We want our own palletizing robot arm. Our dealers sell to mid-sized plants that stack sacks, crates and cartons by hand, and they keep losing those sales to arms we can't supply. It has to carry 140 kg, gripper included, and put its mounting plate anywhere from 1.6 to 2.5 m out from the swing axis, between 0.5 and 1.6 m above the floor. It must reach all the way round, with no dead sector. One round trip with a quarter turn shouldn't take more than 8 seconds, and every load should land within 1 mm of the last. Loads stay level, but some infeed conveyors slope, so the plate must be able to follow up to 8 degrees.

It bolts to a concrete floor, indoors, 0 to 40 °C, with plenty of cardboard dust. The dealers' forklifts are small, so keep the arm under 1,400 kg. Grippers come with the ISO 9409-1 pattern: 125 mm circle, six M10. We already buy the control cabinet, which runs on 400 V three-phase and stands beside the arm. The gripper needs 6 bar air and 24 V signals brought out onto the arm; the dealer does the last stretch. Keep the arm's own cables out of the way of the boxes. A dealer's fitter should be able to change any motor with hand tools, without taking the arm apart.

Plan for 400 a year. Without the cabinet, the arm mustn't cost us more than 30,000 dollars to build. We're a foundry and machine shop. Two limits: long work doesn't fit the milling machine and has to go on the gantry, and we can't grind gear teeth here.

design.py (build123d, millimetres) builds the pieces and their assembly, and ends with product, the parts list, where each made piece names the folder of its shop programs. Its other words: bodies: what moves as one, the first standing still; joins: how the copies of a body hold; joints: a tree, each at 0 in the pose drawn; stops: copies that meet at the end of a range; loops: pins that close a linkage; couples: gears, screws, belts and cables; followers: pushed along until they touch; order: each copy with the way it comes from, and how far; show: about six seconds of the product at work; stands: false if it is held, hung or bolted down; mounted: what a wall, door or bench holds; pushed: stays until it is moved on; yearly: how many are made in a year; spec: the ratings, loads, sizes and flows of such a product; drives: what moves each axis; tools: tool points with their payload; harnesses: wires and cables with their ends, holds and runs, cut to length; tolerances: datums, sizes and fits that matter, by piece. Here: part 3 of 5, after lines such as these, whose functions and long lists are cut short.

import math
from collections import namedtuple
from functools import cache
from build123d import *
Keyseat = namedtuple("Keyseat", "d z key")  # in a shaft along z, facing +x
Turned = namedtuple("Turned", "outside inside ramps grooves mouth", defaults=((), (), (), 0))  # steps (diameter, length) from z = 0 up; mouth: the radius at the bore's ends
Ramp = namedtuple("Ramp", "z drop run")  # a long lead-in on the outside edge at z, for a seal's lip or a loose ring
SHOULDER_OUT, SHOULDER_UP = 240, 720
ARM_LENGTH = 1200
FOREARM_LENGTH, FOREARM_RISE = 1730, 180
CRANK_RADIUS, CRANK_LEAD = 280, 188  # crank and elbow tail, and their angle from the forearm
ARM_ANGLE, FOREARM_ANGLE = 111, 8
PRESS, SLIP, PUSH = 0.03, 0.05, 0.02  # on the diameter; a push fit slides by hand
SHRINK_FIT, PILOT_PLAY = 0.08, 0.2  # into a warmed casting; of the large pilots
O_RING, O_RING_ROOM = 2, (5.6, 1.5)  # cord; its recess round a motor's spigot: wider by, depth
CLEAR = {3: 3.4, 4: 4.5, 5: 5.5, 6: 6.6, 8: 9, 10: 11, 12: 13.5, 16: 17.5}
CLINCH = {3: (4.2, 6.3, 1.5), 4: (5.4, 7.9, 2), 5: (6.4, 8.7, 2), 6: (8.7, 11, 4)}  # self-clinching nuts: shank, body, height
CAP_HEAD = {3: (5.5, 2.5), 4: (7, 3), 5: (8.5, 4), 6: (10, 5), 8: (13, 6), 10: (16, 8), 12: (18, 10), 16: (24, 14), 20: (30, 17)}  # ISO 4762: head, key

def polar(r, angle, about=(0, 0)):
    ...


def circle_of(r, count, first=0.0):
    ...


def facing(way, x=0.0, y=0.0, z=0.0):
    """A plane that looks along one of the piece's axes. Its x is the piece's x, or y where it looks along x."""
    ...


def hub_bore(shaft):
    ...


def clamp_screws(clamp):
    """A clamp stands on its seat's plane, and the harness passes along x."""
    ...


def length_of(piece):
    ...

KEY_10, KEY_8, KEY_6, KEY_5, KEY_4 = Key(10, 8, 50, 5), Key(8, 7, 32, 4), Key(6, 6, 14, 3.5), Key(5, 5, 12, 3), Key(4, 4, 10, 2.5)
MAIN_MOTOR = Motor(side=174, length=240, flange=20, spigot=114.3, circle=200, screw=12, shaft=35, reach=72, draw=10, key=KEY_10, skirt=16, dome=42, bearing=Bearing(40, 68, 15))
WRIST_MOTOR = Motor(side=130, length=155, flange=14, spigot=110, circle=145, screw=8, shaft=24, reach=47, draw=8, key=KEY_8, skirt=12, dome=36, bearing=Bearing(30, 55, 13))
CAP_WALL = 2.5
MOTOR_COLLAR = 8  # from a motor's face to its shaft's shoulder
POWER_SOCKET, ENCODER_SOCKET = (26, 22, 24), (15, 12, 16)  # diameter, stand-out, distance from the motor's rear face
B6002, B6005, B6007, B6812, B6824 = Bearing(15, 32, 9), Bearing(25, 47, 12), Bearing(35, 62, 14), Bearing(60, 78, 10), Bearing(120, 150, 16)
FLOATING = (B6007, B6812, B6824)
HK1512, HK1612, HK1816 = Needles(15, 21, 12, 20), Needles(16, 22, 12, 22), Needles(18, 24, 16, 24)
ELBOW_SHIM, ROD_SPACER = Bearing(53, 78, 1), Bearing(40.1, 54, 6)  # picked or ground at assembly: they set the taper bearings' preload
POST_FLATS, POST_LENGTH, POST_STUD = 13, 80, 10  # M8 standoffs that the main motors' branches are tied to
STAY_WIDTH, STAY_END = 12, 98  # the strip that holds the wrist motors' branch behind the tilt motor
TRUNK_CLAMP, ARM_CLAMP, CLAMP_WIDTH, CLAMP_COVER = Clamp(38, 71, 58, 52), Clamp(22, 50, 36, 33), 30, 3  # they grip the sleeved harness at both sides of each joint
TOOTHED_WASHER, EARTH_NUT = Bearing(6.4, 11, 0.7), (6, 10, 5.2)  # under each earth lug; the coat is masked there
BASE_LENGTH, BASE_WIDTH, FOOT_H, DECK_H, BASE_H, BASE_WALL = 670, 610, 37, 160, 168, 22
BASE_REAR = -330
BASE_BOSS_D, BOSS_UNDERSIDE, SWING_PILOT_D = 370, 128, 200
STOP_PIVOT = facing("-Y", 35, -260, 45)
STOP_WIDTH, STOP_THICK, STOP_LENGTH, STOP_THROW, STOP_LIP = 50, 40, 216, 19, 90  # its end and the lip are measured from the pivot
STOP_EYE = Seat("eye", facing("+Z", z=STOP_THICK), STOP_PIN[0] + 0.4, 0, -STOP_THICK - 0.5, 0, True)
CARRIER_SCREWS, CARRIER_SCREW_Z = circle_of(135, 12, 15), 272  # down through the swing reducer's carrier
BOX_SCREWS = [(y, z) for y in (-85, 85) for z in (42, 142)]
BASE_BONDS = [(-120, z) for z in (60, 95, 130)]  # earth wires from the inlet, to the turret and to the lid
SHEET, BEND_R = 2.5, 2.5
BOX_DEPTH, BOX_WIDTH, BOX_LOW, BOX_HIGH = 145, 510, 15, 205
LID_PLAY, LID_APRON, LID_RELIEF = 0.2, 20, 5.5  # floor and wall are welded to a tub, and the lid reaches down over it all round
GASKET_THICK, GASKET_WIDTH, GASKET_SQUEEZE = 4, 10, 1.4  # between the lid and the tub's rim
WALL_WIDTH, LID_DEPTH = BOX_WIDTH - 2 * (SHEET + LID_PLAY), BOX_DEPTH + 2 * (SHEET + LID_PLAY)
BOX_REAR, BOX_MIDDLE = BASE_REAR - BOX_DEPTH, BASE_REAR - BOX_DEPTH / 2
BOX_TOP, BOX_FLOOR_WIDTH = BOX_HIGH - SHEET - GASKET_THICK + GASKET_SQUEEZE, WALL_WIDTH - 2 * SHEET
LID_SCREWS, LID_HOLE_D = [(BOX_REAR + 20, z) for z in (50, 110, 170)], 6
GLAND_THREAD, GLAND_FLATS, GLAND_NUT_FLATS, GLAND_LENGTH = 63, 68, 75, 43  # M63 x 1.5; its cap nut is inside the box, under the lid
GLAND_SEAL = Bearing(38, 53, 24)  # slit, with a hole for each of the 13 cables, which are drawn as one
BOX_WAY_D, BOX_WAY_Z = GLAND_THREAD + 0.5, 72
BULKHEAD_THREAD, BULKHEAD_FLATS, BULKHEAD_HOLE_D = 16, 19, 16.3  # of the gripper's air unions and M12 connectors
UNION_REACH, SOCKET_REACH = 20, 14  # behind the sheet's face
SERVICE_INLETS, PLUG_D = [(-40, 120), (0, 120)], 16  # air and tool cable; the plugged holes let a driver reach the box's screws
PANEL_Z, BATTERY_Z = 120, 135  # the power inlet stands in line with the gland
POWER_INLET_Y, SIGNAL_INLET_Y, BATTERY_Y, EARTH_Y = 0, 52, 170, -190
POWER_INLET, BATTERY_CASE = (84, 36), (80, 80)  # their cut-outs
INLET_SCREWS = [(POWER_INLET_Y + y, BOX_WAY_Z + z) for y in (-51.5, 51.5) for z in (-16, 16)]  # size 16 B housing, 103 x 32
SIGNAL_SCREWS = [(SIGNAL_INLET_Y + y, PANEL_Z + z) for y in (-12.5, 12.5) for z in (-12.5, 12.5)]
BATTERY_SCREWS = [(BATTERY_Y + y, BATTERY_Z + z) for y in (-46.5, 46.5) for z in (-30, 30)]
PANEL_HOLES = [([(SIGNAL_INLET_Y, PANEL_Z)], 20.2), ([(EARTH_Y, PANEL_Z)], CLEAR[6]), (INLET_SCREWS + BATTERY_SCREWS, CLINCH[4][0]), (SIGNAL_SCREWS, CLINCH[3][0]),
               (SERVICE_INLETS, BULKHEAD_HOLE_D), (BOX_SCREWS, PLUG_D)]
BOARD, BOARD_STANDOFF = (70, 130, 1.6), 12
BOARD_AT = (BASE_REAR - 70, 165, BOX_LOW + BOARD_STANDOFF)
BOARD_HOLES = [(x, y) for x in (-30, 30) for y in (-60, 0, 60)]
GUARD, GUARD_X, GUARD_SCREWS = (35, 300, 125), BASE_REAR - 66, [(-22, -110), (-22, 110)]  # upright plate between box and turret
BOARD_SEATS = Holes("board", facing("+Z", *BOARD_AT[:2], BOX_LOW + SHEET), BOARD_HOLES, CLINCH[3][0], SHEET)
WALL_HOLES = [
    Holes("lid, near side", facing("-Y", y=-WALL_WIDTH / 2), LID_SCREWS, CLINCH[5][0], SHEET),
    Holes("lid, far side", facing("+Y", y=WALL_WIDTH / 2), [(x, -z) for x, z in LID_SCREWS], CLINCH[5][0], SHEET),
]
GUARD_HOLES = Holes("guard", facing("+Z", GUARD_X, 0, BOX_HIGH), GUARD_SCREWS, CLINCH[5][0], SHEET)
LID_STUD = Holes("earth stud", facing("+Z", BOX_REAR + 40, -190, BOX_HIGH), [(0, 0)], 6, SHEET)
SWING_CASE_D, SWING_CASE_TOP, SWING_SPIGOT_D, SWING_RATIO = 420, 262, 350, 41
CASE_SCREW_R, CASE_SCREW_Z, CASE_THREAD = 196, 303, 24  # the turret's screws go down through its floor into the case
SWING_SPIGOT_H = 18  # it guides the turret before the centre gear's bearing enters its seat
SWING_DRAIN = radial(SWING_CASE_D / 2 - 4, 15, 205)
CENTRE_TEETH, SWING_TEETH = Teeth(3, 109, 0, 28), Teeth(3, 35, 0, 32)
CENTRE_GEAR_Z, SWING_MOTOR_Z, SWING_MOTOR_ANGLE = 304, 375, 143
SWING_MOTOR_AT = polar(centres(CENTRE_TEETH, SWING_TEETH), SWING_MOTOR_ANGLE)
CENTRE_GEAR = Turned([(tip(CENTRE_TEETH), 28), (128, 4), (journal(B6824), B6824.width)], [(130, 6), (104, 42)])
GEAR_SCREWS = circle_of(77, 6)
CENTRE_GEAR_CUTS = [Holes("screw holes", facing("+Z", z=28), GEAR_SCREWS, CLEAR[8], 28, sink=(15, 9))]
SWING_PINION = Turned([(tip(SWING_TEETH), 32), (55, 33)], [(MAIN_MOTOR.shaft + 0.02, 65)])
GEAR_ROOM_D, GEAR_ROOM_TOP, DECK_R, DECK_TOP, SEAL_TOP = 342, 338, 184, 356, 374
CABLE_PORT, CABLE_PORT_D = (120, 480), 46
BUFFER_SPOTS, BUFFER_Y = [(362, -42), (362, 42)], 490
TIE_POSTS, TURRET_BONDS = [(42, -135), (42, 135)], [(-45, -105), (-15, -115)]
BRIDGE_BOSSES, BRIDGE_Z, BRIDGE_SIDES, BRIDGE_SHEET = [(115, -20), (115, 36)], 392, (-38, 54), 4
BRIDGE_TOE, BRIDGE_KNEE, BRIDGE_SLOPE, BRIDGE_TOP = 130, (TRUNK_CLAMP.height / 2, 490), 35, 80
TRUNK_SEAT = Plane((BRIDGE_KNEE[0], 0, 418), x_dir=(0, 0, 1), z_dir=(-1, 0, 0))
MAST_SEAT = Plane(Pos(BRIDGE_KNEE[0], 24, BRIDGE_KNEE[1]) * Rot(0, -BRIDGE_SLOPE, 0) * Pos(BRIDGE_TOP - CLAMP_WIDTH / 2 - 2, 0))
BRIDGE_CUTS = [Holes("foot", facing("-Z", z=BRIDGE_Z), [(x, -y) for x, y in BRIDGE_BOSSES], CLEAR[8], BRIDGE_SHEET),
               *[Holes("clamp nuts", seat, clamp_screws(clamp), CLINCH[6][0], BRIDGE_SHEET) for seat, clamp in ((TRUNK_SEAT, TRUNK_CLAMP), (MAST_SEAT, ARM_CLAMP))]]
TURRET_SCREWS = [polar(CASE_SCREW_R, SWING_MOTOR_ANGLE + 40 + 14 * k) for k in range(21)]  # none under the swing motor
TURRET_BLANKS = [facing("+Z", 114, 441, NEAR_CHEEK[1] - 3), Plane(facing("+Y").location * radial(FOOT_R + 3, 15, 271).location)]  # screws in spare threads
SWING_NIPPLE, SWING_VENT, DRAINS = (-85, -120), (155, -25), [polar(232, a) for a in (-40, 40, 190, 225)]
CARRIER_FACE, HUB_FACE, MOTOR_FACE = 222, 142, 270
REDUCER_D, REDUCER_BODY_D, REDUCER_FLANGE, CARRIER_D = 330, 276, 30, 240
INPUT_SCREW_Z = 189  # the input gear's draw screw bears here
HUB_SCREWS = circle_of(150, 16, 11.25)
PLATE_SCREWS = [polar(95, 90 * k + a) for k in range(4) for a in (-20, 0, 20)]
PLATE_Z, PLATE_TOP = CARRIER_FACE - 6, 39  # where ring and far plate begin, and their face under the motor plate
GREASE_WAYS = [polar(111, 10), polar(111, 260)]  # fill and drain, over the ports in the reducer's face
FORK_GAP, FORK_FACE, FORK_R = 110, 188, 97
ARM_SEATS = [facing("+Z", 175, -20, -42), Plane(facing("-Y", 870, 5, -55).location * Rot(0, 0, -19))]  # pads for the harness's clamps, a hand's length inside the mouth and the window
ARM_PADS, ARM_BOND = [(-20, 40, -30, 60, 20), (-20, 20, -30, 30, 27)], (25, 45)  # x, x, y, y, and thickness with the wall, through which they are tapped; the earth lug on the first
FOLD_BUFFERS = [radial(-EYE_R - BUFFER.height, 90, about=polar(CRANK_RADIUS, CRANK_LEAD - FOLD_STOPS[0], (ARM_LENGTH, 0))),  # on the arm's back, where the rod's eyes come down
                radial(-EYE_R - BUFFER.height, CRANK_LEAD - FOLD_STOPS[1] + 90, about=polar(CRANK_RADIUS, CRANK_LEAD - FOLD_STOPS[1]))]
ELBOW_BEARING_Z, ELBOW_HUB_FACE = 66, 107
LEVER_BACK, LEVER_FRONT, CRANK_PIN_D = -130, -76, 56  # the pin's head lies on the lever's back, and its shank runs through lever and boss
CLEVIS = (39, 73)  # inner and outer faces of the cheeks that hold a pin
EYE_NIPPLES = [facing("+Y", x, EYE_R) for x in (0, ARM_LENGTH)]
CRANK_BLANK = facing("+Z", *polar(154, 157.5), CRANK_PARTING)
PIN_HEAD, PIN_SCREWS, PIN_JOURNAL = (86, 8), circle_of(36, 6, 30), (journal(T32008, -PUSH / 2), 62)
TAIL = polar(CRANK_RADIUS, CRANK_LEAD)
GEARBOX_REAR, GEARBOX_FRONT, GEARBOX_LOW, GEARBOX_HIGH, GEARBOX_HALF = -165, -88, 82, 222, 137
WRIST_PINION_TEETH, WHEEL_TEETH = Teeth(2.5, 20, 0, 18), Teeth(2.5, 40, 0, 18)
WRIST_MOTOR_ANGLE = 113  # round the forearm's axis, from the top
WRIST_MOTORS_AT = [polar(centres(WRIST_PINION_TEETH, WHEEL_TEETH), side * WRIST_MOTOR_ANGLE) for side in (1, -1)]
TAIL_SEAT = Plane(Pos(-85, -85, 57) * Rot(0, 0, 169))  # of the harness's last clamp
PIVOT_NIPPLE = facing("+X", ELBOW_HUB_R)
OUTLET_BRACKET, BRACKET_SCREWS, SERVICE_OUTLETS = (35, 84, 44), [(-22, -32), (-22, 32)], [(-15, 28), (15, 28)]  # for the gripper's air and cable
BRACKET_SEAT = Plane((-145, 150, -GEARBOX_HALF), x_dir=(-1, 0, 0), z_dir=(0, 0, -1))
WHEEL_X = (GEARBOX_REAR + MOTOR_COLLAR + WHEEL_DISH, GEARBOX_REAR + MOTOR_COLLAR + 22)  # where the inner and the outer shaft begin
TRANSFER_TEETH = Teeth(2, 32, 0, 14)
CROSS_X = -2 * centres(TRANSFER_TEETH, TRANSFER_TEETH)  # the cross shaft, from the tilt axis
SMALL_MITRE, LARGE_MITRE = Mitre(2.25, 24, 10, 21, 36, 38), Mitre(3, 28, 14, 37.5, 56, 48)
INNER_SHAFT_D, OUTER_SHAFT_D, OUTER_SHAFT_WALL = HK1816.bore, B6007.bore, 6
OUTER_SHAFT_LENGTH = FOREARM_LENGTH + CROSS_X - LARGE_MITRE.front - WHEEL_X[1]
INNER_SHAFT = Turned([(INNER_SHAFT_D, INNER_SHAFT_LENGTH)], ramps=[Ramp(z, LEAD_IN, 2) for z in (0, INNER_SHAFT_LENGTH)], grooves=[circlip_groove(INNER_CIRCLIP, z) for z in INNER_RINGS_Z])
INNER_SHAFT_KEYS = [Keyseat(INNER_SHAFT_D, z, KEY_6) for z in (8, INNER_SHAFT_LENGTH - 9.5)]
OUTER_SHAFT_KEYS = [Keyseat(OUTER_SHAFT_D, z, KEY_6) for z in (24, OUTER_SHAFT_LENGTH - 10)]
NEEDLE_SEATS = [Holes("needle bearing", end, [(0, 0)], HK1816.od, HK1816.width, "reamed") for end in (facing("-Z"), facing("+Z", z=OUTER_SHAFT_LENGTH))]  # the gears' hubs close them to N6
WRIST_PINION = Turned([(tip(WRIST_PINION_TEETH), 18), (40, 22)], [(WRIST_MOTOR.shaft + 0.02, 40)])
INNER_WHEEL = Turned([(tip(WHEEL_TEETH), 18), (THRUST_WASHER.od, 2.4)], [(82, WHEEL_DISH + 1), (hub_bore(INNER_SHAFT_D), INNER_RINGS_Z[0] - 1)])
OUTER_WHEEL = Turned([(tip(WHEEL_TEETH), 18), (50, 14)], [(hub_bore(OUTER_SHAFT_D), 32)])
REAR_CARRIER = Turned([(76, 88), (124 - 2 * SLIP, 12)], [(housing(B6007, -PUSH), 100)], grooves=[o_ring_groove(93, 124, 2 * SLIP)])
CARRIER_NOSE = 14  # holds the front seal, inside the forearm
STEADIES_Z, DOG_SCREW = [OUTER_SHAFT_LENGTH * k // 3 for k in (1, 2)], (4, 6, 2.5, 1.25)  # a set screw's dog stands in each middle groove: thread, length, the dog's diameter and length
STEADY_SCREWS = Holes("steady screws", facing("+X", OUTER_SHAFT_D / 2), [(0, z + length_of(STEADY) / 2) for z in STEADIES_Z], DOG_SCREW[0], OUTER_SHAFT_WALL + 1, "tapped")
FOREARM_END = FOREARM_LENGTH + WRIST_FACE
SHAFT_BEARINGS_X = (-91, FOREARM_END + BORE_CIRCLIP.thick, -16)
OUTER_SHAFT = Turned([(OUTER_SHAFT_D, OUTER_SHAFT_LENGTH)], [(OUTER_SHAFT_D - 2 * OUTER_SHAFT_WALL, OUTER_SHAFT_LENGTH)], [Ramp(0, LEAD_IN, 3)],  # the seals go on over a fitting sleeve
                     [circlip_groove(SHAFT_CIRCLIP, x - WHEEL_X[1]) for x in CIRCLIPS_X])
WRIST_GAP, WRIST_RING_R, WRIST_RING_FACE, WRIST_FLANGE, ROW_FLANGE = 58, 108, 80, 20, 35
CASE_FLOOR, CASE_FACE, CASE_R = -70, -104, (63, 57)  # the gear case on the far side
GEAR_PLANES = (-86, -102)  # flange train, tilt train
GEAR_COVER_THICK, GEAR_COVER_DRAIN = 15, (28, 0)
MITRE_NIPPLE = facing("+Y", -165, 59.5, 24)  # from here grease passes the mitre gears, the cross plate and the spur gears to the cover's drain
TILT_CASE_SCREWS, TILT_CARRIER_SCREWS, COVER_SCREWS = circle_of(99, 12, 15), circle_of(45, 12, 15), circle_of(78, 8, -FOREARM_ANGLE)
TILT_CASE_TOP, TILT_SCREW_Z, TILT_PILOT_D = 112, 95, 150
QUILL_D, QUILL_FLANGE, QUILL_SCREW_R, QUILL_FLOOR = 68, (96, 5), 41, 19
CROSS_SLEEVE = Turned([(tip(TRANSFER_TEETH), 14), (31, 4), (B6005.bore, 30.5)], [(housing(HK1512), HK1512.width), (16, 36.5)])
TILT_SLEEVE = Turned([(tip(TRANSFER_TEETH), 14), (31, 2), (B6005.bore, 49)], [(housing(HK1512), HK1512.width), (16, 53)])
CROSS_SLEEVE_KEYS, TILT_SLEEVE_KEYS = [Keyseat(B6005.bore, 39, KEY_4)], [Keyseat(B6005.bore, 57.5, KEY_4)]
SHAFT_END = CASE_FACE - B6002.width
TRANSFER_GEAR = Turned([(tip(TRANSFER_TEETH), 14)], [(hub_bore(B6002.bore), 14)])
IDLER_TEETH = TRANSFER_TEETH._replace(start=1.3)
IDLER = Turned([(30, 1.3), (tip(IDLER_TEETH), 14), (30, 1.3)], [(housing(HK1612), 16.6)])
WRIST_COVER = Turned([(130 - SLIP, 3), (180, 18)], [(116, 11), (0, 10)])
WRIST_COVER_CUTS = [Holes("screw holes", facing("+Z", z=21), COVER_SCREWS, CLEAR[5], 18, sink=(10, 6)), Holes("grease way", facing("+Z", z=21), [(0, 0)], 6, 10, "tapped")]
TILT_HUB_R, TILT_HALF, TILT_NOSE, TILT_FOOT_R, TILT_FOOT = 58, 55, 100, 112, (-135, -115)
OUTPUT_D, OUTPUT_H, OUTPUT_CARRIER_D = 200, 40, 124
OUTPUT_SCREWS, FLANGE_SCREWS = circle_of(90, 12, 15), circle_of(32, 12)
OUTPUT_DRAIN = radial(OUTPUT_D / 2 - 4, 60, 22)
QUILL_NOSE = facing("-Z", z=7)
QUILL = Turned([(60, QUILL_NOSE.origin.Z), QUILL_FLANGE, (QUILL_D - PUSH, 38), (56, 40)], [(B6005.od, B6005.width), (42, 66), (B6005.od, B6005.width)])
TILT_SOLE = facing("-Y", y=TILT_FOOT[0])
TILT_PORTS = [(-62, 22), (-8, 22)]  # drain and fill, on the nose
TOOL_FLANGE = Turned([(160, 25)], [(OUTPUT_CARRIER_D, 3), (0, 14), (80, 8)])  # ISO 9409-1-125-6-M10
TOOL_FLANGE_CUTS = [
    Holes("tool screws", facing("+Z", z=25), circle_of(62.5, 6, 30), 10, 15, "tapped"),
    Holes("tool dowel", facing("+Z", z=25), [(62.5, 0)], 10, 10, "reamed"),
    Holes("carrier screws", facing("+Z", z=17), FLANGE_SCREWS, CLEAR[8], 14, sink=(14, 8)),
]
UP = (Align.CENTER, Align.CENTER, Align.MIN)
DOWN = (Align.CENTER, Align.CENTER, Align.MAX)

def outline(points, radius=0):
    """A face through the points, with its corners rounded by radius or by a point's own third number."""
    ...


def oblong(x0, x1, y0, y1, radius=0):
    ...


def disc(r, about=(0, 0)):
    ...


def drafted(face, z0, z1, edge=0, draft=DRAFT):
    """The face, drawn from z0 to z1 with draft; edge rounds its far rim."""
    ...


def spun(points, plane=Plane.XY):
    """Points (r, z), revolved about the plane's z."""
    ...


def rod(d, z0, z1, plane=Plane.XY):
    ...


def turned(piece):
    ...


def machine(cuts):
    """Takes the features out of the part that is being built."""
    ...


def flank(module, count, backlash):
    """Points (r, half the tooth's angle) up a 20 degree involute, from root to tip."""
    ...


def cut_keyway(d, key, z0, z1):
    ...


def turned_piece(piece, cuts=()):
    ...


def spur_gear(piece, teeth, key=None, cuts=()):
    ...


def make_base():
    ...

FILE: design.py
def make_wrist_cover():
    return turned_piece(WRIST_COVER, WRIST_COVER_CUTS)


def make_tool_flange():
    return turned_piece(TOOL_FLANGE, TOOL_FLANGE_CUTS)


def make_centre_gear():
    return spur_gear(CENTRE_GEAR, CENTRE_TEETH, cuts=CENTRE_GEAR_CUTS)


def make_swing_pinion():
    return spur_gear(SWING_PINION, SWING_TEETH, MAIN_MOTOR.key)


def make_wrist_pinion():
    return spur_gear(WRIST_PINION, WRIST_PINION_TEETH, WRIST_MOTOR.key)


def make_inner_wheel():
    return spur_gear(INNER_WHEEL, WHEEL_TEETH, KEY_6)


def make_outer_wheel():
    return spur_gear(OUTER_WHEEL, WHEEL_TEETH, KEY_6)


def make_transfer_gear():
    return spur_gear(TRANSFER_GEAR, TRANSFER_TEETH, KEY_5)


def make_idler():
    return spur_gear(IDLER, IDLER_TEETH)


def make_cross_sleeve():
    return spur_gear(CROSS_SLEEVE, TRANSFER_TEETH, cuts=CROSS_SLEEVE_KEYS)


def make_tilt_sleeve():
    return spur_gear(TILT_SLEEVE, TRANSFER_TEETH, cuts=TILT_SLEEVE_KEYS)


def make_inner_shaft():
    return turned_piece(INNER_SHAFT, INNER_SHAFT_KEYS)


def make_outer_shaft():
    return turned_piece(OUTER_SHAFT, [*OUTER_SHAFT_KEYS, *NEEDLE_SEATS, STEADY_SCREWS])


# ---------------------------------------------------------------- sheet, mouldings and board
def channel(plane, width, height, length):
    """A bent U: its web lies on the plane, width along x, and its legs rise by height."""
    with BuildPart() as sheet:
        for inset, mode in ((0, Mode.ADD), (SHEET, Mode.SUBTRACT)):
            half, r = width / 2 - inset, BEND_R + SHEET - inset
            section = outline([(-half, height), (-half, inset, r), (half, inset, r), (half, height)])
            extrude(Plane.XZ * section, length / 2, both=True, mode=mode)
    return sheet.part.moved(plane.location)


def angle(plane, foot, width, height):
    """A bent L: its foot lies on the plane toward -x."""
    with BuildPart() as sheet:
        section = outline([(-foot, 0), (0, 0, BEND_R + SHEET), (0, height), (-SHEET, height), (-SHEET, SHEET, BEND_R), (-foot, SHEET)])
        extrude(Plane.XZ * section, width / 2, both=True)
    return sheet.part.moved(plane.location)


def make_connector_box():
    """Floor and panel."""
    with BuildPart() as box:
        add(angle(Plane((BOX_REAR, 0, BOX_LOW), x_dir=(-1, 0, 0), z_dir=(0, 0, 1)), BOX_DEPTH - SHEET, BOX_FLOOR_WIDTH, BOX_TOP - BOX_LOW))
        fillet(box.edges().filter_by(Axis.Z).group_by(Axis.X)[-1], BEND_R)
        with BuildSketch(facing("+X", BOX_REAR)):
            with Locations((POWER_INLET_Y, BOX_WAY_Z)):
                RectangleRounded(*POWER_INLET, 2)
            with Locations((BATTERY_Y, BATTERY_Z)):
                RectangleRounded(*BATTERY_CASE, 2)
            for spots, d in PANEL_HOLES:
                with Locations(*spots):
                    Circle(d / 2)
        extrude(amount=SHEET, mode=Mode.SUBTRACT)
        machine([BOARD_SEATS])
    return box.part


def make_box_wall():
    with BuildPart() as wall:
        add(channel(facing("-X", BASE_REAR, 0, (BOX_LOW + BOX_TOP) / 2), WALL_WIDTH, BOX_DEPTH, BOX_TOP - BOX_LOW))
        with BuildSketch(facing("+X", BASE_REAR)):
            with Locations((0, BOX_WAY_Z)):
                Circle(BOX_WAY_D / 2)
            with Locations(*BOX_SCREWS, *BASE_BONDS):
                Circle(CLEAR[6] / 2)
        extrude(amount=-SHEET, mode=Mode.SUBTRACT)
        machine(WALL_HOLES)
    return wall.part

def make_box_lid():
    top = facing("-Z", BOX_MIDDLE, 0, BOX_HIGH)
    with BuildPart() as lid:
        add(channel(top.rotated((0, 0, 90)), BOX_WIDTH, BOX_HIGH - BOX_LOW, LID_DEPTH - 2 * LID_RELIEF))
        add(channel(top, LID_DEPTH, LID_APRON, BOX_WIDTH - 2 * LID_RELIEF))
        with BuildSketch(Plane.XZ):
            with Locations(*LID_SCREWS):
                Circle(LID_HOLE_D / 2)
        extrude(amount=BOX_WIDTH, both=True, mode=Mode.SUBTRACT)
        machine([GUARD_HOLES, LID_STUD])
    return lid.part


def make_lid_gasket():
    with BuildPart() as gasket:
        with BuildSketch():
            Rectangle(BOX_DEPTH, WALL_WIDTH)
            RectangleRounded(BOX_DEPTH - 2 * GASKET_WIDTH, WALL_WIDTH - 2 * GASKET_WIDTH, BEND_R, mode=Mode.SUBTRACT)
        extrude(amount=GASKET_THICK)
    return gasket.part


def make_stop_lever():
    with BuildPart() as stop:
        extrude(oblong(-STOP_WIDTH / 2, STOP_WIDTH / 2, -STOP_WIDTH / 2, STOP_LENGTH), STOP_THICK, dir=(0, 0, 1))
        machine([STOP_EYE])
    return stop.part


def make_outlet_bracket():
    with BuildPart() as bracket:
        add(angle(Plane.XY, *OUTLET_BRACKET))
        with Locations(*BRACKET_SCREWS):
            Hole(CLEAR[6] / 2)
        with BuildSketch(Plane.YZ):
            with Locations(*SERVICE_OUTLETS):
                Circle(BULKHEAD_HOLE_D / 2)
        extrude(amount=-SHEET, mode=Mode.SUBTRACT)
    return bracket.part


def make_guard():
    with BuildPart() as guard:
        add(angle(Plane.XY, *GUARD))
        with Locations(*GUARD_SCREWS):
            Hole(CLEAR[5] / 2)
    return guard.part


def make_cable_bridge():
    (x, knee), t, toe = BRIDGE_KNEE, BRIDGE_SHEET, BRIDGE_TOE
    top = polar(BRIDGE_TOP, BRIDGE_SLOPE, BRIDGE_KNEE)
    section = [(toe, BRIDGE_Z), (x, BRIDGE_Z, 2 * t), (x, knee, 2 * t), top, polar(t, BRIDGE_SLOPE - 90, top),
               (x + t, knee - t * math.tan(math.radians(45 - BRIDGE_SLOPE / 2)), t), (x + t, BRIDGE_Z + t, t), (toe, BRIDGE_Z + t)]
    with BuildPart() as bridge:
        extrude(Plane.XZ.offset(-BRIDGE_SIDES[0]) * outline(section), BRIDGE_SIDES[1] - BRIDGE_SIDES[0], dir=(0, 1, 0))
        machine(BRIDGE_CUTS)
    return bridge.part


def stay_outline():
    """An L over two screws of the tilt motor's cap."""
    near, far = (cap_screws(WRIST_MOTOR)[0][0] + side * STAY_WIDTH / 2 for side in (-1, 1))
    return [(far, near, 3), (far, STAY_END, 3), (near, STAY_END, 3), (near, far, 3), (-far, far, 3), (-far, near, 3)]


def make_cable_stay():
    with BuildPart() as stay:
        extrude(outline(stay_outline()), SHEET)
        with Locations(*cap_screws(WRIST_MOTOR)[:2]):
            Hole(CLEAR[4] / 2)
    return stay.part


def cap_screws(motor):
    return circle_of(motor.side / 2 - 12, 4, 45)


def cap_body(motor, wall=0):
    """An encoder cap's outside or, with wall, the room in it."""
    half, r = motor.side / 2, motor.side / 5 + 2
    plate = outline(circle_of((half - wall) / math.cos(math.pi / 8), 8, 22.5), 8 - wall)
    dome = outline([(wall - r, wall - half - 2, 6 - wall), (r - wall, wall - half - 2, 6 - wall), (r - wall, r - wall, r - 2 - wall), (wall - r, r - wall, r - 2 - wall)])
    return drafted(plate, 0, motor.skirt - wall, 3.5 - wall, 3) + drafted(dome, 0, motor.dome - wall, 3.5 - wall, 3)


def cap_bosses(motor):
    return [spun([(0, 0), (3.8, 0), (4.1, motor.skirt - 1), (0, motor.skirt - 1)], Plane((*spot, 0))) for spot in cap_screws(motor)]


def cap_openings(motor):
    holes = [spun([(0, 0), (2.5, 0), (2.25, motor.skirt), (0, motor.skirt)], Plane((*spot, 0))) for spot in cap_screws(motor)]
    return [*holes, drafted(oblong(-9.5, 9.5, -motor.side / 2 - 10, -motor.side / 2 + 10), 0, ENCODER_SOCKET[2] + 8.5, draft=3)]


def encoder_cap(motor):
    with BuildPart() as cap:
        add(cap_body(motor))
        add(cap_body(motor, CAP_WALL), mode=Mode.SUBTRACT)
        add(cap_bosses(motor))
        add(cap_openings(motor), mode=Mode.SUBTRACT)
    return cap.part


def make_main_encoder_cap():
    return encoder_cap(MAIN_MOTOR)


def make_wrist_encoder_cap():
    return encoder_cap(WRIST_MOTOR)


def make_encoder_board():
    with BuildPart() as board:
        with BuildSketch():
            Rectangle(*BOARD[:2])
            with Locations(*BOARD_HOLES):
                Circle(1.6, mode=Mode.SUBTRACT)
        extrude(amount=BOARD[2])
    return board.part


# ---------------------------------------------------------------- servo motors: the flange's face on z = 0, the shaft toward -z
def motor_inside(motor):
    """The rotor's diameter, where its magnets end, and its bearing."""
    return motor.side // 2, motor.length - 70, motor.bearing


def make_stator(motor):
    half, (rotor, _, bearing) = motor.side / 2, motor_inside(motor)
    d, out, back = POWER_SOCKET
    with BuildPart() as stator:
        with BuildSketch():
            Rectangle(motor.side, motor.side)
            Circle(motor.circle / 2 + motor.screw + 2, mode=Mode.INTERSECT)
        extrude(amount=motor.flange)
        for z0, z1, size in ((motor.flange, 3 * motor.flange, half), (3 * motor.flange, motor.length - 50, half - 1.5), (motor.length - 50, motor.length, half)):
            with BuildSketch(Plane.XY.offset(z0)):
                RegularPolygon(size, 8, major_radius=False, rotation=22.5)
            extrude(amount=z1 - z0)
        Cylinder((motor.spigot - SLIP) / 2, 5, align=DOWN)
        add(rod(d, half - 1, half + out, facing("-Y", z=motor.length - back)))
        add([rod(bearing.od, -5, motor.length - 4), rod(rotor + 2, 20, motor.length - 22), rod(16, 0, motor.length)], mode=Mode.SUBTRACT)
        add([rod(CLEAR[motor.screw], 0, motor.flange, Plane((*spot, 0))) for spot in circle_of(motor.circle / 2, 4, 45)], mode=Mode.SUBTRACT)
        add([rod(4, motor.length - 12, motor.length, Plane((*spot, 0))) for spot in cap_screws(motor)], mode=Mode.SUBTRACT)
    return stator.part


def motor_key(motor):
    return Keyseat(motor.shaft, -(motor.reach + MOTOR_COLLAR) / 2, motor.key)


def make_rotor(motor):
    d, end, bearing = motor_inside(motor)
    with BuildPart() as rotor:
        add([rod(motor.shaft, -motor.reach, 0), rod(bearing.bore, -MOTOR_COLLAR, motor.length - 5), rod(d, 26, end), rod(12, end, motor.length + 20)])
        add(rod(motor.draw, -motor.reach, 24 - motor.reach), mode=Mode.SUBTRACT)
        machine([motor_key(motor)])
    return rotor.part


def make_ring(bore, od, width):
    with BuildPart() as ring:
        Cylinder(od / 2, width, align=UP)
        Hole(bore / 2)
    return ring.part


def make_brake(motor):
    d, _, bearing = motor_inside(motor)
    return turned_piece(Turned([(d - 4, 5), (d - 16, 4), (d - 4, 6), (d + 2, 25)], [(bearing.bore + 0.4, 40)]))


def make_encoder(motor):
    d, out, high = ENCODER_SOCKET
    with BuildPart() as encoder:
        Cylinder(motor.side / 5 - 4, motor.dome - 6, align=UP)
        add(rod(d, 10, motor.side / 2 + out, facing("-Y", z=high)))
        Cylinder(6.2, 22, align=UP, mode=Mode.SUBTRACT)
    return encoder.part


# ---------------------------------------------------------------- cycloidal reducers: case, carrier and input
def pins(d, z0, z1, spots):
    return [rod(d, z0, z1, Plane((*spot, 0))) for spot in spots]


def drain_port(plane):
    return [rod(6, -55, 0, plane), rod(12, 0, 8, plane)]


def make_swing_case():
    r, top = SWING_CASE_D / 2, SWING_CASE_TOP
    with BuildPart() as case:
        add(spun([(165, 172), (r, 172), (r, 190), (r - 3, 194), (r - 3, 226), (r, 230), (r, top), ((SWING_SPIGOT_D - PILOT_PLAY) / 2, top), ((SWING_SPIGOT_D - PILOT_PLAY) / 2, top + SWING_SPIGOT_H),
                  (165, top + SWING_SPIGOT_H), (165, 245), (155, 245), (155, 198), (165, 198)]))
        add(pins(12, top - CASE_THREAD, top, TURRET_SCREWS) + drain_port(SWING_DRAIN), mode=Mode.SUBTRACT)
    return case.part


def make_swing_carrier():
    pilot = (SWING_PILOT_D - SLIP) / 2
    with BuildPart() as carrier:
        add(spun([(50.1, BASE_H - 5.5), (pilot, BASE_H - 5.5), (pilot, BASE_H), (164.95, BASE_H), (164.95, 197.95), (154.95, 197.95), (154.95, 245.05), (164.95, 245.05),
                  (164.95, 270), (152, 270), (152, 288), (66, 288), (66, 238), (50.1, 238)]))
        add(pins(CLEAR[16], BASE_H, 288, CARRIER_SCREWS) + pins(26, CARRIER_SCREW_Z, 288, CARRIER_SCREWS), mode=Mode.SUBTRACT)
    return carrier.part


def make_swing_input():
    z = CENTRE_GEAR_Z
    with BuildPart() as gear:
        add(spun([(52, 238.05), (65.95, 238.05), (65.95, 290), (87, 290), (87, z), (65 - SLIP / 2, z), (65 - SLIP / 2, z + 5), (52, z + 5)]))
        add(pins(8, 290, z, GEAR_SCREWS), mode=Mode.SUBTRACT)
    return gear.part


def make_arm_case():
    body, top = (REDUCER_BODY_D - SLIP) / 2, HUB_FACE + REDUCER_FLANGE
    with BuildPart() as case:
        add(spun([(120, 114), (94, 114), (94, 92), (0, 92), (0, 90), (96, 90), (96, 112), (127, 112), (127, 130), (body, 130), (body, HUB_FACE), (REDUCER_D / 2, HUB_FACE), (REDUCER_D / 2, top), (body, top), (body, 212),
                  (120, 212), (120, 182), (112, 182), (112, 136), (120, 136)]))
        add(pins(CLEAR[12], HUB_FACE, top, HUB_SCREWS), mode=Mode.SUBTRACT)
    return case.part


def make_arm_carrier():
    r = (CARRIER_D - SLIP) / 2
    with BuildPart() as carrier:
        add(spun([(27, 93), (93, 93), (93, 115), (r, 115), (r, 135.95), (111.95, 135.95), (111.95, 182.05), (r, 182.05), (r, CARRIER_FACE), (27, CARRIER_FACE)]))
        add(pins(16, CARRIER_FACE - 30, CARRIER_FACE, PLATE_SCREWS) + pins(6, CARRIER_FACE - 44, CARRIER_FACE, GREASE_WAYS), mode=Mode.SUBTRACT)
    return carrier.part


def make_arm_input():
    top, socket = MOTOR_FACE - MOTOR_COLLAR, MOTOR_FACE - MAIN_MOTOR.reach - 1
    with BuildPart() as gear:
        add([rod(53, socket - 12, top), rod(32, 93, socket)])
        add([rod(MAIN_MOTOR.shaft + 0.02, socket, top), rod(CLEAR[10], 93, socket), rod(18, 93, INPUT_SCREW_Z)], mode=Mode.SUBTRACT)
        cut_keyway(MAIN_MOTOR.shaft, MAIN_MOTOR.key, socket, top)
    return gear.part


def make_tilt_case():
    pilot, face = (TILT_PILOT_D - SLIP) / 2, WRIST_RING_FACE
    with BuildPart() as case:
        add(spun([(60, 61), (pilot, 61), (pilot, face), (WRIST_RING_R, face), (WRIST_RING_R, face + 15), (91, TILT_CASE_TOP), (65, TILT_CASE_TOP), (65, 108), (60, 108), (60, 96), (56, 96), (56, 74), (60, 74)]))
        add(pins(CLEAR[8], face, 120, TILT_CASE_SCREWS) + pins(14, face + 12, 120, TILT_CASE_SCREWS) + pins(5, TILT_CASE_TOP - 12, 120, COVER_SCREWS), mode=Mode.SUBTRACT)
    return case.part


def make_tilt_carrier():
    with BuildPart() as carrier:
        add(spun([(14, 50), (25 - SLIP / 2, 50), (25 - SLIP / 2, TILT_HALF), (59.95, TILT_HALF), (59.95, 73.95), (55.95, 73.95), (55.95, 96.05), (59.95, 96.05), (59.95, 107), (14, 107)]))
        add(pins(CLEAR[10], TILT_HALF, 110, TILT_CARRIER_SCREWS) + pins(17, TILT_SCREW_Z, 110, TILT_CARRIER_SCREWS), mode=Mode.SUBTRACT)
    return carrier.part


def make_tilt_input():
    with BuildPart() as gear:
        add(rod(27.9, 58, 106))
        add(rod(hub_bore(B6002.bore), 58, 80), mode=Mode.SUBTRACT)
        cut_keyway(B6002.bore, KEY_5, 58, 80)
    return gear.part


def make_output_case():
    pilot, r = (TILT_PILOT_D - SLIP) / 2, OUTPUT_CARRIER_D / 2
    with BuildPart() as case:
        add(spun([(r, -8), (pilot, -8), (pilot, 0), (OUTPUT_D / 2, 0), (OUTPUT_D / 2, OUTPUT_H, 2), (80, OUTPUT_H), (80, 54), (r, 54), (r, 40), (r - 5, 40), (r - 5, 8), (r, 8)]))
        add(pins(CLEAR[8], 0, OUTPUT_H, OUTPUT_SCREWS) + pins(14, OUTPUT_H - 8, OUTPUT_H, OUTPUT_SCREWS) + drain_port(OUTPUT_DRAIN), mode=Mode.SUBTRACT)
    return case.part


def make_output_carrier():
    r = (OUTPUT_CARRIER_D - SLIP) / 2
    with BuildPart() as carrier:
        add(spun([(18, -6), (r, -6), (r, 7.95), (r - 5, 7.95), (r - 5, 40.05), (r, 40.05), (r, 58), (0, 58), (0, 36), (18, 36)]))
        add(pins(8, 41, 58, FLANGE_SCREWS), mode=Mode.SUBTRACT)
    return carrier.part


def make_output_input():
    with BuildPart() as gear:
        add(rod(35.9, 0, 35))
        add(rod(hub_bore(INNER_SHAFT_D), 0, 20), mode=Mode.SUBTRACT)
        cut_keyway(INNER_SHAFT_D, KEY_6, 0, 20)
    return gear.part


# ---------------------------------------------------------------- standard parts
def make_mitre(mitre, bore, key):
    """A straight mitre gear, its cones' apex at the origin and one tooth toward +x."""
    m, cone = mitre.module, mitre.module * mitre.count / math.sqrt(2)
    toe = 1 - mitre.width / cone
    at = lambda share, high: (share * (cone + high) / math.sqrt(2), share * (cone - high) / math.sqrt(2))
    side = [polar(r, a) for r, a in flank(m, 2 * cone / m, 0.08 * m)[-3:]]
    side[0] = (cone - 1.6 * m, side[0][1] + 0.1 * m)
    section = [(u, -v) for u, v in side] + side[::-1]
    small, large = ([(at(share, u - cone)[0], share * v, at(share, u - cone)[1]) for u, v in section] for share in (toe, 1))
    walls = [[small[k - 1], small[k], large[k], large[k - 1]] for k in range(len(section))]
    tooth = Solid(Shell([Face(Wire.make_polygon(points)) for points in (small, large, *walls)]))
    front, heel = at(toe - 0.01, -1.25 * m), at(1.01, -2 * m)
    with BuildPart() as gear:
        add(spun([(bore / 2, mitre.front), (front[0] - abs(front[1] - mitre.front) - 1, mitre.front), front, at(1.01, -1.25 * m), heel,
                  (mitre.hub / 2, heel[1]), (mitre.hub / 2, mitre.back), (bore / 2, mitre.back)]))
        cut_keyway(bore, key, 0, mitre.back)
        add([tooth.moved(Rot(0, 0, 360 * k / mitre.count)) for k in range(mitre.count)])
    return gear.part


def raceway(b, play=0):
    r, ball, middle = b.bore / 2 + 0.16 * (b.od - b.bore) + play, 0.2 * (b.od - b.bore), b.width / 2
    balls = [(r, middle - ball / 2 - play), (r + ball, middle - ball / 4 - play), (r + ball, middle + ball / 4 + play), (r, middle + ball / 2 + play)]
    return [(r, 0), *balls * (b in FLOATING), (r, b.width)]


def make_inner_ring(b):
    with BuildPart() as ring:
        add(spun([(b.bore / 2, 0), *raceway(b), (b.bore / 2, b.width)]))
    return ring.part


def make_outer_ring(b):
    with BuildPart() as ring:
        add(spun([(b.od / 2, 0), *raceway(b, SLIP), (b.od / 2, b.width)]))
    return ring.part


def make_needle_cup(b):
    with BuildPart() as cup:
        Cylinder(b.od / 2, b.width)
        fillet(cup.edges().filter_by(GeomType.CIRCLE), 0.8)
        Cylinder(b.od / 2 - 1, b.width - 2, mode=Mode.SUBTRACT)
        Cylinder(b.bore / 2 + 0.4, b.width, mode=Mode.SUBTRACT)
    return Pos(0, 0, b.width / 2) * cup.part


def make_needles(b):
    middle = b.bore / 2 + 1
    with BuildPart() as needles:
        Cylinder(middle + 0.5, b.width - 2.2)
        Cylinder(middle - 0.4, b.width, mode=Mode.SUBTRACT)
        with PolarLocations(middle, b.count):
            Cylinder(0.99, b.width - 3.4)
    return Pos(0, 0, b.width / 2) * needles.part


def make_cup(b):
    """A taper roller bearing's outer ring, its back on z = 0."""
    slope = math.tan(math.radians(b.race))
    return spun([(0.04 - b.apex * slope, 0), (b.od / 2, 0, b.corners[1]), (b.od / 2, b.cup), (0.04 + (b.cup - b.apex) * slope, b.cup)])


def make_cone(b):
    """Its inner ring with rollers and cage."""
    taper, slope = math.tan(math.radians(b.race - b.lean)), math.tan(math.radians(2 * b.lean - b.race))
    front, low, high, long = b.width - b.cone, b.width - 0.87 * b.cone, b.width - 0.19 * b.cone, 0.68 * b.cone
    small, large = ((z - b.apex) * slope + 0.05 for z in (low, high))
    cage, flare, sheet = (b.bore + b.od) / 4 + 0.2 * b.roller, 0.41 * b.cone * math.tan(math.radians(b.lean)), 0.12 * b.roller
    with BuildPart() as cone:
        with Locations((0, 0, (low + high) / 2)):
            Cone(cage - flare, cage + flare, 0.82 * b.cone)
            Cone(cage - flare - sheet, cage + flare - sheet, 0.82 * b.cone, mode=Mode.SUBTRACT)
        with Locations(*[Rot(0, 0, 360 * k / b.count) * Pos(0, 0, b.apex) * Rot(0, b.lean, 0) * Pos(0, 0, b.reach) for k in range(b.count)]):
            Cone((b.reach - long / 2) * taper, (b.reach + long / 2) * taper, long)
        add(spun([(b.bore / 2, front), (small + sheet, front), (small + sheet, low), (small, low), (large, high),
                  (large + 0.35 * b.roller, high), (large + 0.35 * b.roller, b.width), (b.bore / 2, b.width, b.corners[0])]))
    return cone.part


def make_seal(b):
    r, h, w = b.bore / 2, (b.od - b.bore) / 2, b.width
    ring = [(0.93, 0), (1, 0.1), (1, 0.9), (0.93, 1), (0.76, 1), (0.72, 0.95), (0.72, 0.28)]
    lip = [(0.3, 0.28), (0.25, 0.42), (0.36, 0.6), (0.36, 0.88), (0.23, 0.95), (0, 0.72), (0.2, 0.28), (0.22, 0)]
    return spun([(r + u * h, v * w) for u, v in ring] + [(r + u * w, v * w) for u, v in lip])


def make_key(key):
    with BuildPart() as part:
        with BuildSketch():
            SlotOverall(key.length, key.w)
        extrude(amount=key.h)
    return part.part


@cache
def make_screw(d, length):
    head, key = CAP_HEAD[d]
    with BuildPart() as screw:
        add(spun([(0, -length), (d / 2 - 0.6, -length), (d / 2, 0.6 - length), (d / 2, 0), (head / 2, 0), (head / 2, 0.9 * d), (0.44 * head, d), (0, d)]))
        with BuildSketch(Plane.XY.offset(d)):
            RegularPolygon(key / 2, 6, major_radius=False)
        extrude(amount=-0.55 * d, mode=Mode.SUBTRACT)
    return screw.part


def make_dog_screw(d, length, dog, reach):
    with BuildPart() as screw:
        add(spun([(0, -length), (dog / 2, -length), (dog / 2, reach - length), (d / 2, reach + 0.5 - length), (d / 2, -0.4), (d / 2 - 0.4, 0), (0, 0)]))
        with BuildSketch():
            RegularPolygon(d / 4, 6, major_radius=False)
        extrude(amount=-d / 2, mode=Mode.SUBTRACT)
    return screw.part


def make_nut(d, flats, height):
    with BuildPart() as nut:
        with BuildSketch():
            RegularPolygon(flats / 2, 6, major_radius=False)
            Circle(d / 2, mode=Mode.SUBTRACT)
        extrude(amount=height)
    return nut.part


def make_clinch_nut(d):
    shank, body, height = CLINCH[d]
    return spun([(d / 2, -0.9), (shank / 2, -0.9), (shank / 2, 0), (body / 2, 0), (body / 2, height), (d / 2, height)])


def make_washer(washer):
    with BuildPart() as part:
        Cylinder(washer.od / 2, washer.width, align=UP)
        fillet(part.edges().sort_by(Axis.Z)[-1], 0.2)
        Hole(washer.bore / 2)
    return part.part


def make_toothed_washer():
    bore, od, thick = TOOTHED_WASHER
    with BuildPart() as washer:
        with BuildSketch():
            Circle(od / 2)
            Circle(bore / 2, mode=Mode.SUBTRACT)
            with PolarLocations(od / 2, 12):
                Rectangle(2.4, 0.6, mode=Mode.SUBTRACT)
        extrude(amount=thick)
    return washer.part


def make_clinch_stud(d, length):
    return spun([(0, 0), (d / 2, 0), (d / 2, length - 0.6), (d / 2 - 0.6, length), (0, length)])


def make_clamp(clamp):
    """Its two halves, as they stand when they are screwed shut."""
    with BuildPart() as block:
        with BuildSketch():
            RectangleRounded(CLAMP_WIDTH, clamp.length, 6)
        extrude(amount=clamp.height)
        with BuildSketch(facing("+X", z=clamp.height / 2)):
            Circle(clamp.bore / 2)
        extrude(amount=CLAMP_WIDTH, both=True, mode=Mode.SUBTRACT)
        fillet(block.edges(Select.LAST).filter_by(GeomType.CIRCLE), 2)
        with Locations(*clamp_screws(clamp)):
            Hole(CLEAR[6] / 2)
    return block.part


def make_clamp_cover(clamp):
    with BuildPart() as cover:
        with BuildSketch():
            RectangleRounded(CLAMP_WIDTH, clamp.length, 6)
            with Locations(*clamp_screws(clamp)):
                Circle(CLEAR[6] / 2, mode=Mode.SUBTRACT)
        extrude(amount=CLAMP_COVER)
    return cover.part


def make_o_ring(bore, cord=O_RING):
    with BuildPart() as ring:
        Torus((bore + cord) / 2, cord / 2)
    return ring.part


def make_circlip(clip):
    """It lies on its groove's floor, and thins toward its two lugs."""
    r, out = clip.root / 2, math.copysign(1, clip.d - clip.root)
    with BuildPart() as ring:
        with BuildSketch():
            big, small = sorted((disc(r), disc(r + 0.8 * out * clip.back, (0, 0.2 * out * clip.back))), key=lambda face: -face.area)
            add(big - small)
            low, high = sorted((r, r + out * clip.lug))
            add((disc(high) - disc(low)) & oblong(-clip.gap / 2 - 5, clip.gap / 2 + 5, -high, 0))
            Rectangle(clip.gap, 2 * r, align=(Align.CENTER, Align.MAX), mode=Mode.SUBTRACT)
            with Locations(*[(side * (clip.gap / 2 + 2.5), 0.7 - (low + high) / 2) for side in (1, -1)]):
                Circle(1.25, mode=Mode.SUBTRACT)
        extrude(amount=clip.thick)
    return ring.part


def make_snap_ring(clip):
    with BuildPart() as ring:
        with BuildSketch():
            Circle(clip.root / 2 + clip.back)
            Circle(clip.root / 2, mode=Mode.SUBTRACT)
            Rectangle(clip.gap, clip.d, align=(Align.CENTER, Align.MAX), mode=Mode.SUBTRACT)
        extrude(amount=clip.thick)
    return ring.part


def make_dowel(d, length):
    return turned_piece(Turned([(d, length)]))


def make_spring_pin(d, length, wall):
    with BuildPart() as pin:
        add(turned(Turned([(d + 0.1, length)], [(d - 2 * wall, length)], [Ramp(z, 1, 3) for z in (0, length)])))
        with BuildSketch():
            Rectangle(3, d, align=(Align.CENTER, Align.MAX))
        extrude(amount=length, mode=Mode.SUBTRACT)
    return pin.part


def make_standoff(d, flats, length, stud):
    with BuildPart() as post:
        with BuildSketch():
            RegularPolygon(flats / 2, 6, major_radius=False)
        extrude(amount=length)
        Cylinder(d / 2, stud, align=DOWN)
        add(rod(d, length - stud - 2, length), mode=Mode.SUBTRACT)
    return post.part


def make_grease_nipple():
    with BuildPart() as nipple:
        add(spun([(0, -5.5), (3, -5.5), (3, 3), (2.45, 4.4), (2.45, 5.8), (3.25, 6.8), (3.25, 7.9), (1.6, 10.5), (0, 10.5)]))
        with BuildSketch():
            RegularPolygon(3.5, 6, major_radius=False)
        extrude(amount=3)
    return nipple.part


def make_buffer(buffer):
    d, height, thread, stud = buffer
    return spun([(0, -stud), (thread / 2, -stud), (thread / 2, 0), (d / 2 - 0.5, 0), (d / 2 - 0.5, height, 6), (0, height)])


def make_bulkhead(thread, reach, flats, nose, bore):
    """A gland, union or connector that is screwed through a sheet, whose face is z = 0. nose: (diameter, length)."""
    d, length = nose
    with BuildPart() as fitting:
        add(spun([(0, -reach), (thread / 2, -reach), (thread / 2, 0), (d / 2, 0), (d / 2, length, (d - bore) / 3), (0, length)]))
        with BuildSketch():
            RegularPolygon(flats / 2, 6, major_radius=False)
        extrude(amount=flats / 5)
        Hole(bore / 2)
    return fitting.part


def make_trunk_gland():
    with BuildPart() as gland:
        add(make_bulkhead(GLAND_THREAD, 15, GLAND_FLATS, (GLAND_FLATS - 2, GLAND_LENGTH), GLAND_SEAL.od))
        with Locations((0, 0, GLAND_LENGTH - GLAND_SEAL.width - 1)):
            add([make_ring(*GLAND_SEAL), make_nut(GLAND_THREAD, GLAND_FLATS, 18)])
    return gland.part


def make_tool_socket():
    with BuildPart() as socket:
        add(make_bulkhead(BULKHEAD_THREAD, SOCKET_REACH, BULKHEAD_FLATS, (14, 14), 11))
        add(rod(11, -SOCKET_REACH, 6))
    return socket.part


def make_hole_plug():
    r = PLUG_D / 2
    return spun([(0, 0), (r - 1.2, 0), (r - 1.2, -8), (r - 0.5, -8), (r + 0.4, -SHEET - 0.6), (r, -SHEET), (r, 0), (r + 2, 0), (r + 2, 1.5, 1), (0, 1.5)])


def make_port_bush():
    r = CABLE_PORT_D / 2
    return spun([(r - 5, -14, 2), (r, -14), (r, 0), (r + 7, 0), (r + 7, 7, 4), (r - 5, 7, 4)])


def make_power_inlet():
    """On the panel's outer face, z = 0."""
    with BuildPart() as inlet:
        Box(114, 44, 5, align=UP)
        Box(93, 43, 29, align=UP)
        Box(POWER_INLET[0] - 4, POWER_INLET[1] - 2, 12, align=DOWN)
        with Locations((0, 0, 14)):
            Box(84, 35, 15, align=UP, mode=Mode.SUBTRACT)
        add(pins(CLEAR[4], 0, 5, [(y - POWER_INLET_Y, z - BOX_WAY_Z) for y, z in INLET_SCREWS]), mode=Mode.SUBTRACT)
    return inlet.part


def make_signal_inlet():
    with BuildPart() as inlet:
        Box(32, 32, 3, align=UP)
        add([rod(23, 0, 24), rod(19.8, -10, 0)])
        add([rod(19, 10, 24), *pins(CLEAR[3], 0, 3, [(y - SIGNAL_INLET_Y, z - PANEL_Z) for y, z in SIGNAL_SCREWS])], mode=Mode.SUBTRACT)
    return inlet.part


def make_battery_case():
    with BuildPart() as case:
        Box(104, 90, 5, align=UP)
        Box(80, 80, 14, align=UP)
        Box(BATTERY_CASE[0] - 2, BATTERY_CASE[1] - 2, 68, align=DOWN)
        fillet(case.edges().filter_by(Axis.Z), 5)
        add(pins(CLEAR[4], 0, 5, [(y - BATTERY_Y, z - BATTERY_Z) for y, z in BATTERY_SCREWS]), mode=Mode.SUBTRACT)
    return case.part


# ---------------------------------------------------------------- where everything stands
FLIP = Rot(180, 0, 0)
ROBOT = Rot(0, 0, -90)  # the arm reaches toward -y
TURRET = ROBOT * Rot(90, 0, 0)
SHOULDER = TURRET * Pos(SHOULDER_OUT, SHOULDER_UP)
ARM = SHOULDER * Rot(0, 0, ARM_ANGLE)
CRANK = SHOULDER * Rot(0, 0, FOREARM_ANGLE + CRANK_LEAD)
ROD = CRANK * Pos(CRANK_RADIUS, 0) * Rot(0, 0, ARM_ANGLE - FOREARM_ANGLE - CRANK_LEAD)
ELBOW = ARM * Pos(ARM_LENGTH, 0) * Rot(0, 0, FOREARM_ANGLE - ARM_ANGLE)
FOREARM = ELBOW * Pos(0, FOREARM_RISE)
SHAFTS = FOREARM * facing("+X").location
WRIST = FOREARM * Pos(FOREARM_LENGTH, 0)
CROSS, IDLERS = WRIST * Pos(CROSS_X, 0), WRIST * Pos(CROSS_X / 2, 0)
TILT = WRIST * Rot(0, 0, -FOREARM_ANGLE)
OUTPUT = TILT * TILT_SOLE.location
PANEL = ROBOT * facing("-X", BOX_REAR).location
SIDES = (Location(), FLIP)
ROD_EYES = [ROD, ROD * Pos(ARM_LENGTH, 0)]
STOP, BRACKET, GLAND = ROBOT * STOP_PIVOT.location, ELBOW * BRACKET_SEAT.location, ROBOT * facing("-X", BASE_REAR - SHEET, 0, BOX_WAY_Z).location


def up(z, turn=0.0):
    return Pos(0, 0, z) * Rot(0, 0, turn)


def meshed(turn, toward, first, second):
    """How a gear stands that meshes with one turned so, and lies in that direction from it."""
    return (toward + 180 + 180 / second.count - (turn - toward) * first.count / second.count) % (360 / second.count)


def keyed(seat):
    return Plane((seat.d / 2 - seat.key.sunk, 0, seat.z), x_dir=(0, 0, 1), z_dir=(1, 0, 0)).location


def grooved(groove):
    return up(groove.z + groove.width / 2)


def spread(frame, spots, z):
    return [frame * Pos(x, y, z) for x, y in spots]


# Each shaft is turned so that its teeth stand in the gaps of the next.
SLEEVE_TURN = INNER_TURN = OUTER_TURN = 22.5
IDLER_TURN = meshed(0, 180, TRANSFER_TEETH, TRANSFER_TEETH)
INNER, OUTER = SHAFTS * up(WHEEL_X[0], INNER_TURN), SHAFTS * up(WHEEL_X[1], OUTER_TURN)
FLANGE_INPUT = OUTPUT * up(0, FOREARM_ANGLE)
QUILL_SEAT = OUTPUT * FLIP * up(QUILL_FLOOR - QUILL_FLANGE[1] - QUILL_NOSE.origin.Z)
FLANGE_SHAFT_SEAT = FLANGE_INPUT * up(TILT_FOOT[0] + SMALL_MITRE.front - 2)
IDLER_SEATS = [IDLERS * up(z, IDLER_TURN) for z in (CASE_FLOOR - length_of(IDLER) - 0.3, CASE_FACE + 0.3)]
APEX = SHAFTS * up(FOREARM_LENGTH + CROSS_X)
SLEEVES = [axis * up(GEAR_PLANES[0], SLEEVE_TURN) for axis in (CROSS, WRIST)]
SWING_MOTOR_TURN = SWING_MOTOR_ANGLE
MAIN_MOTORS = [ROBOT * Pos(*SWING_MOTOR_AT) * up(SWING_MOTOR_Z, SWING_MOTOR_TURN), SHOULDER * up(MOTOR_FACE), SHOULDER * FLIP * up(MOTOR_FACE, 180)]
MAIN_ROTORS = [MAIN_MOTORS[0] * up(0, meshed(0, SWING_MOTOR_ANGLE, CENTRE_TEETH, SWING_TEETH) - SWING_MOTOR_TURN), *MAIN_MOTORS[1:]]
PLATES = [motor * up(PLATE_Z - MOTOR_FACE) for motor in MAIN_MOTORS[1:]]
CASES = [ARM, CRANK * FLIP]
WRIST_MOTORS = [SHAFTS * Pos(*spot) * up(GEARBOX_REAR, -90) * FLIP for spot in WRIST_MOTORS_AT]
WRIST_ROTORS = [SHAFTS * Pos(*spot) * up(GEARBOX_REAR, meshed(turn, side * WRIST_MOTOR_ANGLE, WHEEL_TEETH, WRIST_PINION_TEETH)) * FLIP
                for spot, turn, side in zip(WRIST_MOTORS_AT, (INNER_TURN, OUTER_TURN), (1, -1))]
WRIST_CAP_SEATS = [p for m in WRIST_MOTORS for p in spread(m, cap_screws(WRIST_MOTOR), WRIST_MOTOR.length + WRIST_MOTOR.skirt)]
STAY = WRIST_MOTORS[0] * up(WRIST_MOTOR.length + WRIST_MOTOR.skirt)
PINION_END = -MOTOR_COLLAR - length_of(SWING_PINION)

WRIST_PINION_END = -MOTOR_COLLAR - length_of(WRIST_PINION)
POSTS = [post for k in (0, 1) for post in spread(ROBOT, TIE_POSTS, DECK_TOP - 1 + k * POST_LENGTH)]
NOSE = TILT * facing("+X", TILT_NOSE - 3).location
SEATS_6002 = [CROSS * up(SHAFT_END), WRIST * up(SHAFT_END), CROSS * up(38)]
SEATS_6005 = [CROSS * up(CASE_FLOOR + 2), WRIST * up(CASE_FLOOR), WRIST * up(CASE_FLOOR + 16), QUILL_SEAT, QUILL_SEAT * up(length_of(QUILL) - B6005.width)]
SEATS_6007 = [SHAFTS * up(x) for x in SHAFT_BEARINGS_X]
CARRIERS = [SHAFTS * up(-length_of(REAR_CARRIER)), SHAFTS * up(FOREARM_END - CARRIER_NOSE)]
STEADIES = [OUTER * up(z) for z in STEADIES_Z]
SEATS_HK1816 = [OUTER, OUTER * up(OUTER_SHAFT_LENGTH - HK1816.width)]
SEATS_HK1612 = [seat * up((length_of(IDLER) - HK1612.width) / 2) for seat in IDLER_SEATS]
SEATS_30211 = [ELBOW * side * up(ELBOW_BEARING_Z) for side in SIDES]
SEATS_32008 = [eye * side * up(ROD_SPACER.width / 2) for eye in ROD_EYES for side in SIDES]
PIN_SEATS = [axis * up(-PIN_HEAD[1]) for axis in (CRANK * Pos(CRANK_RADIUS, 0, LEVER_BACK), ELBOW * Pos(*TAIL, -CLEVIS[1]))]
CAP_SEATS = [ARM * Pos(ARM_LENGTH, 0) * side * up(FORK_FACE) for side in SIDES]
NIPPLES = [ROBOT * Pos(*SWING_NIPPLE, DECK_TOP - 1), *[m * Pos(*GREASE_WAYS[0]) for m in MAIN_MOTORS[1:]], WRIST * up(TILT_CASE_TOP + 18), NOSE * Pos(*TILT_PORTS[1]),
           WRIST * MITRE_NIPPLE.location, ELBOW * PIVOT_NIPPLE.location, *[ROD * plane.location for plane in EYE_NIPPLES]]
DRAIN_SEATS = [*[m * Pos(*GREASE_WAYS[1]) for m in MAIN_MOTORS[1:]], NOSE * Pos(*TILT_PORTS[0]), WRIST * FLIP * Pos(*GEAR_COVER_DRAIN, GEAR_COVER_THICK - 6 - CASE_FACE),
               ROBOT * Pos(*SWING_VENT, DECK_TOP - 1), ROBOT * SWING_DRAIN.location, OUTPUT * OUTPUT_DRAIN.location]
BUFFERS = [*spread(ROBOT, BUFFER_SPOTS, BUFFER_Y), *[ARM * plane.location for plane in FOLD_BUFFERS]]
BLANKS = [*[TURRET * plane.location for plane in TURRET_BLANKS], CRANK * CRANK_BLANK.location]
UNIONS, SOCKETS = ([PANEL * Pos(y, -z), BRACKET * facing("-X", -SHEET, *outlet).location] for (y, z), outlet in zip(SERVICE_INLETS, SERVICE_OUTLETS))
PANEL_SEATS, SIGNAL_SEATS = (spread(PANEL, [(y, -z) for y, z in spots], 0) for spots in (INLET_SCREWS + BATTERY_SCREWS, SIGNAL_SCREWS))
LID_SEATS, GUARD_SEATS = ([seat for holes in cuts for seat in spread(ROBOT * holes.plane.location, holes.spots, 0)] for cuts in (WALL_HOLES, [GUARD_HOLES]))
EARTH_STUD = PANEL * Pos(EARTH_Y, -PANEL_Z)  # the cell's earth wire goes between its two nuts
EARTH_SEATS = [EARTH_STUD * up(-SHEET) * FLIP, EARTH_STUD, EARTH_STUD * up(TOOTHED_WASHER.width + EARTH_NUT[2]), ROBOT * LID_STUD.plane.location * up(-SHEET) * FLIP]
BOND_SEATS = [*spread(PANEL, [(y, -z) for y, z in BASE_BONDS], SHEET - BOX_DEPTH), *spread(ROBOT, TURRET_BONDS, DECK_TOP - 1), ARM * ARM_SEATS[0].location * Pos(*ARM_BOND)]
CLAMP_SEATS = [ROBOT * MAST_SEAT.location, *[ARM * seat.location for seat in ARM_SEATS], ELBOW * TAIL_SEAT.location]
TRUNK = ROBOT * TRUNK_SEAT.location


def lifted(places, z):
    return [place * up(z) for place in places]


def behind(places):
    """The same spots on the sheet's other face."""
    return [place * FLIP for place in lifted(places, -SHEET)]


def at_each(places, piece):
    return [place * piece for place in places]


if __name__ == "__main__":
    assembly = Compound(children=[
        ROBOT * make_base(),  # Base-1
        ROBOT * make_connector_box(),  # Connector box-1
        ROBOT * make_box_wall(),  # Box wall-1
        ROBOT * make_box_lid(),  # Box lid-1
        ROBOT * Pos(BOX_MIDDLE, 0, BOX_HIGH - SHEET - GASKET_THICK) * make_lid_gasket(),  # Lid gasket-1
        ROBOT * Pos(GUARD_X, 0, BOX_HIGH) * make_guard(),  # Guard-1
        PANEL * Pos(POWER_INLET_Y, -BOX_WAY_Z) * make_power_inlet(),  # Power inlet-1
        PANEL * Pos(SIGNAL_INLET_Y, -PANEL_Z) * make_signal_inlet(),  # Signal inlet-1
        PANEL * Pos(BATTERY_Y, -BATTERY_Z) * make_battery_case(),  # Battery case-1
        ROBOT * Pos(*BOARD_AT) * make_encoder_board(),  # Encoder board-1
        GLAND * make_trunk_gland(),  # Trunk gland-1
        *at_each(behind([GLAND]), make_nut(GLAND_THREAD, GLAND_NUT_FLATS, 10)),  # Gland nut
        *at_each(UNIONS, make_bulkhead(BULKHEAD_THREAD, UNION_REACH, BULKHEAD_FLATS, (15, 18), 8)),  # Air union
        *at_each(SOCKETS, make_tool_socket()),  # Tool socket
        *at_each(behind(UNIONS + SOCKETS), make_nut(BULKHEAD_THREAD, BULKHEAD_FLATS, 2.8)),  # Bulkhead nut
        *at_each(spread(PANEL, [(y, -z) for y, z in BOX_SCREWS], 0), make_hole_plug()),  # Hole plug
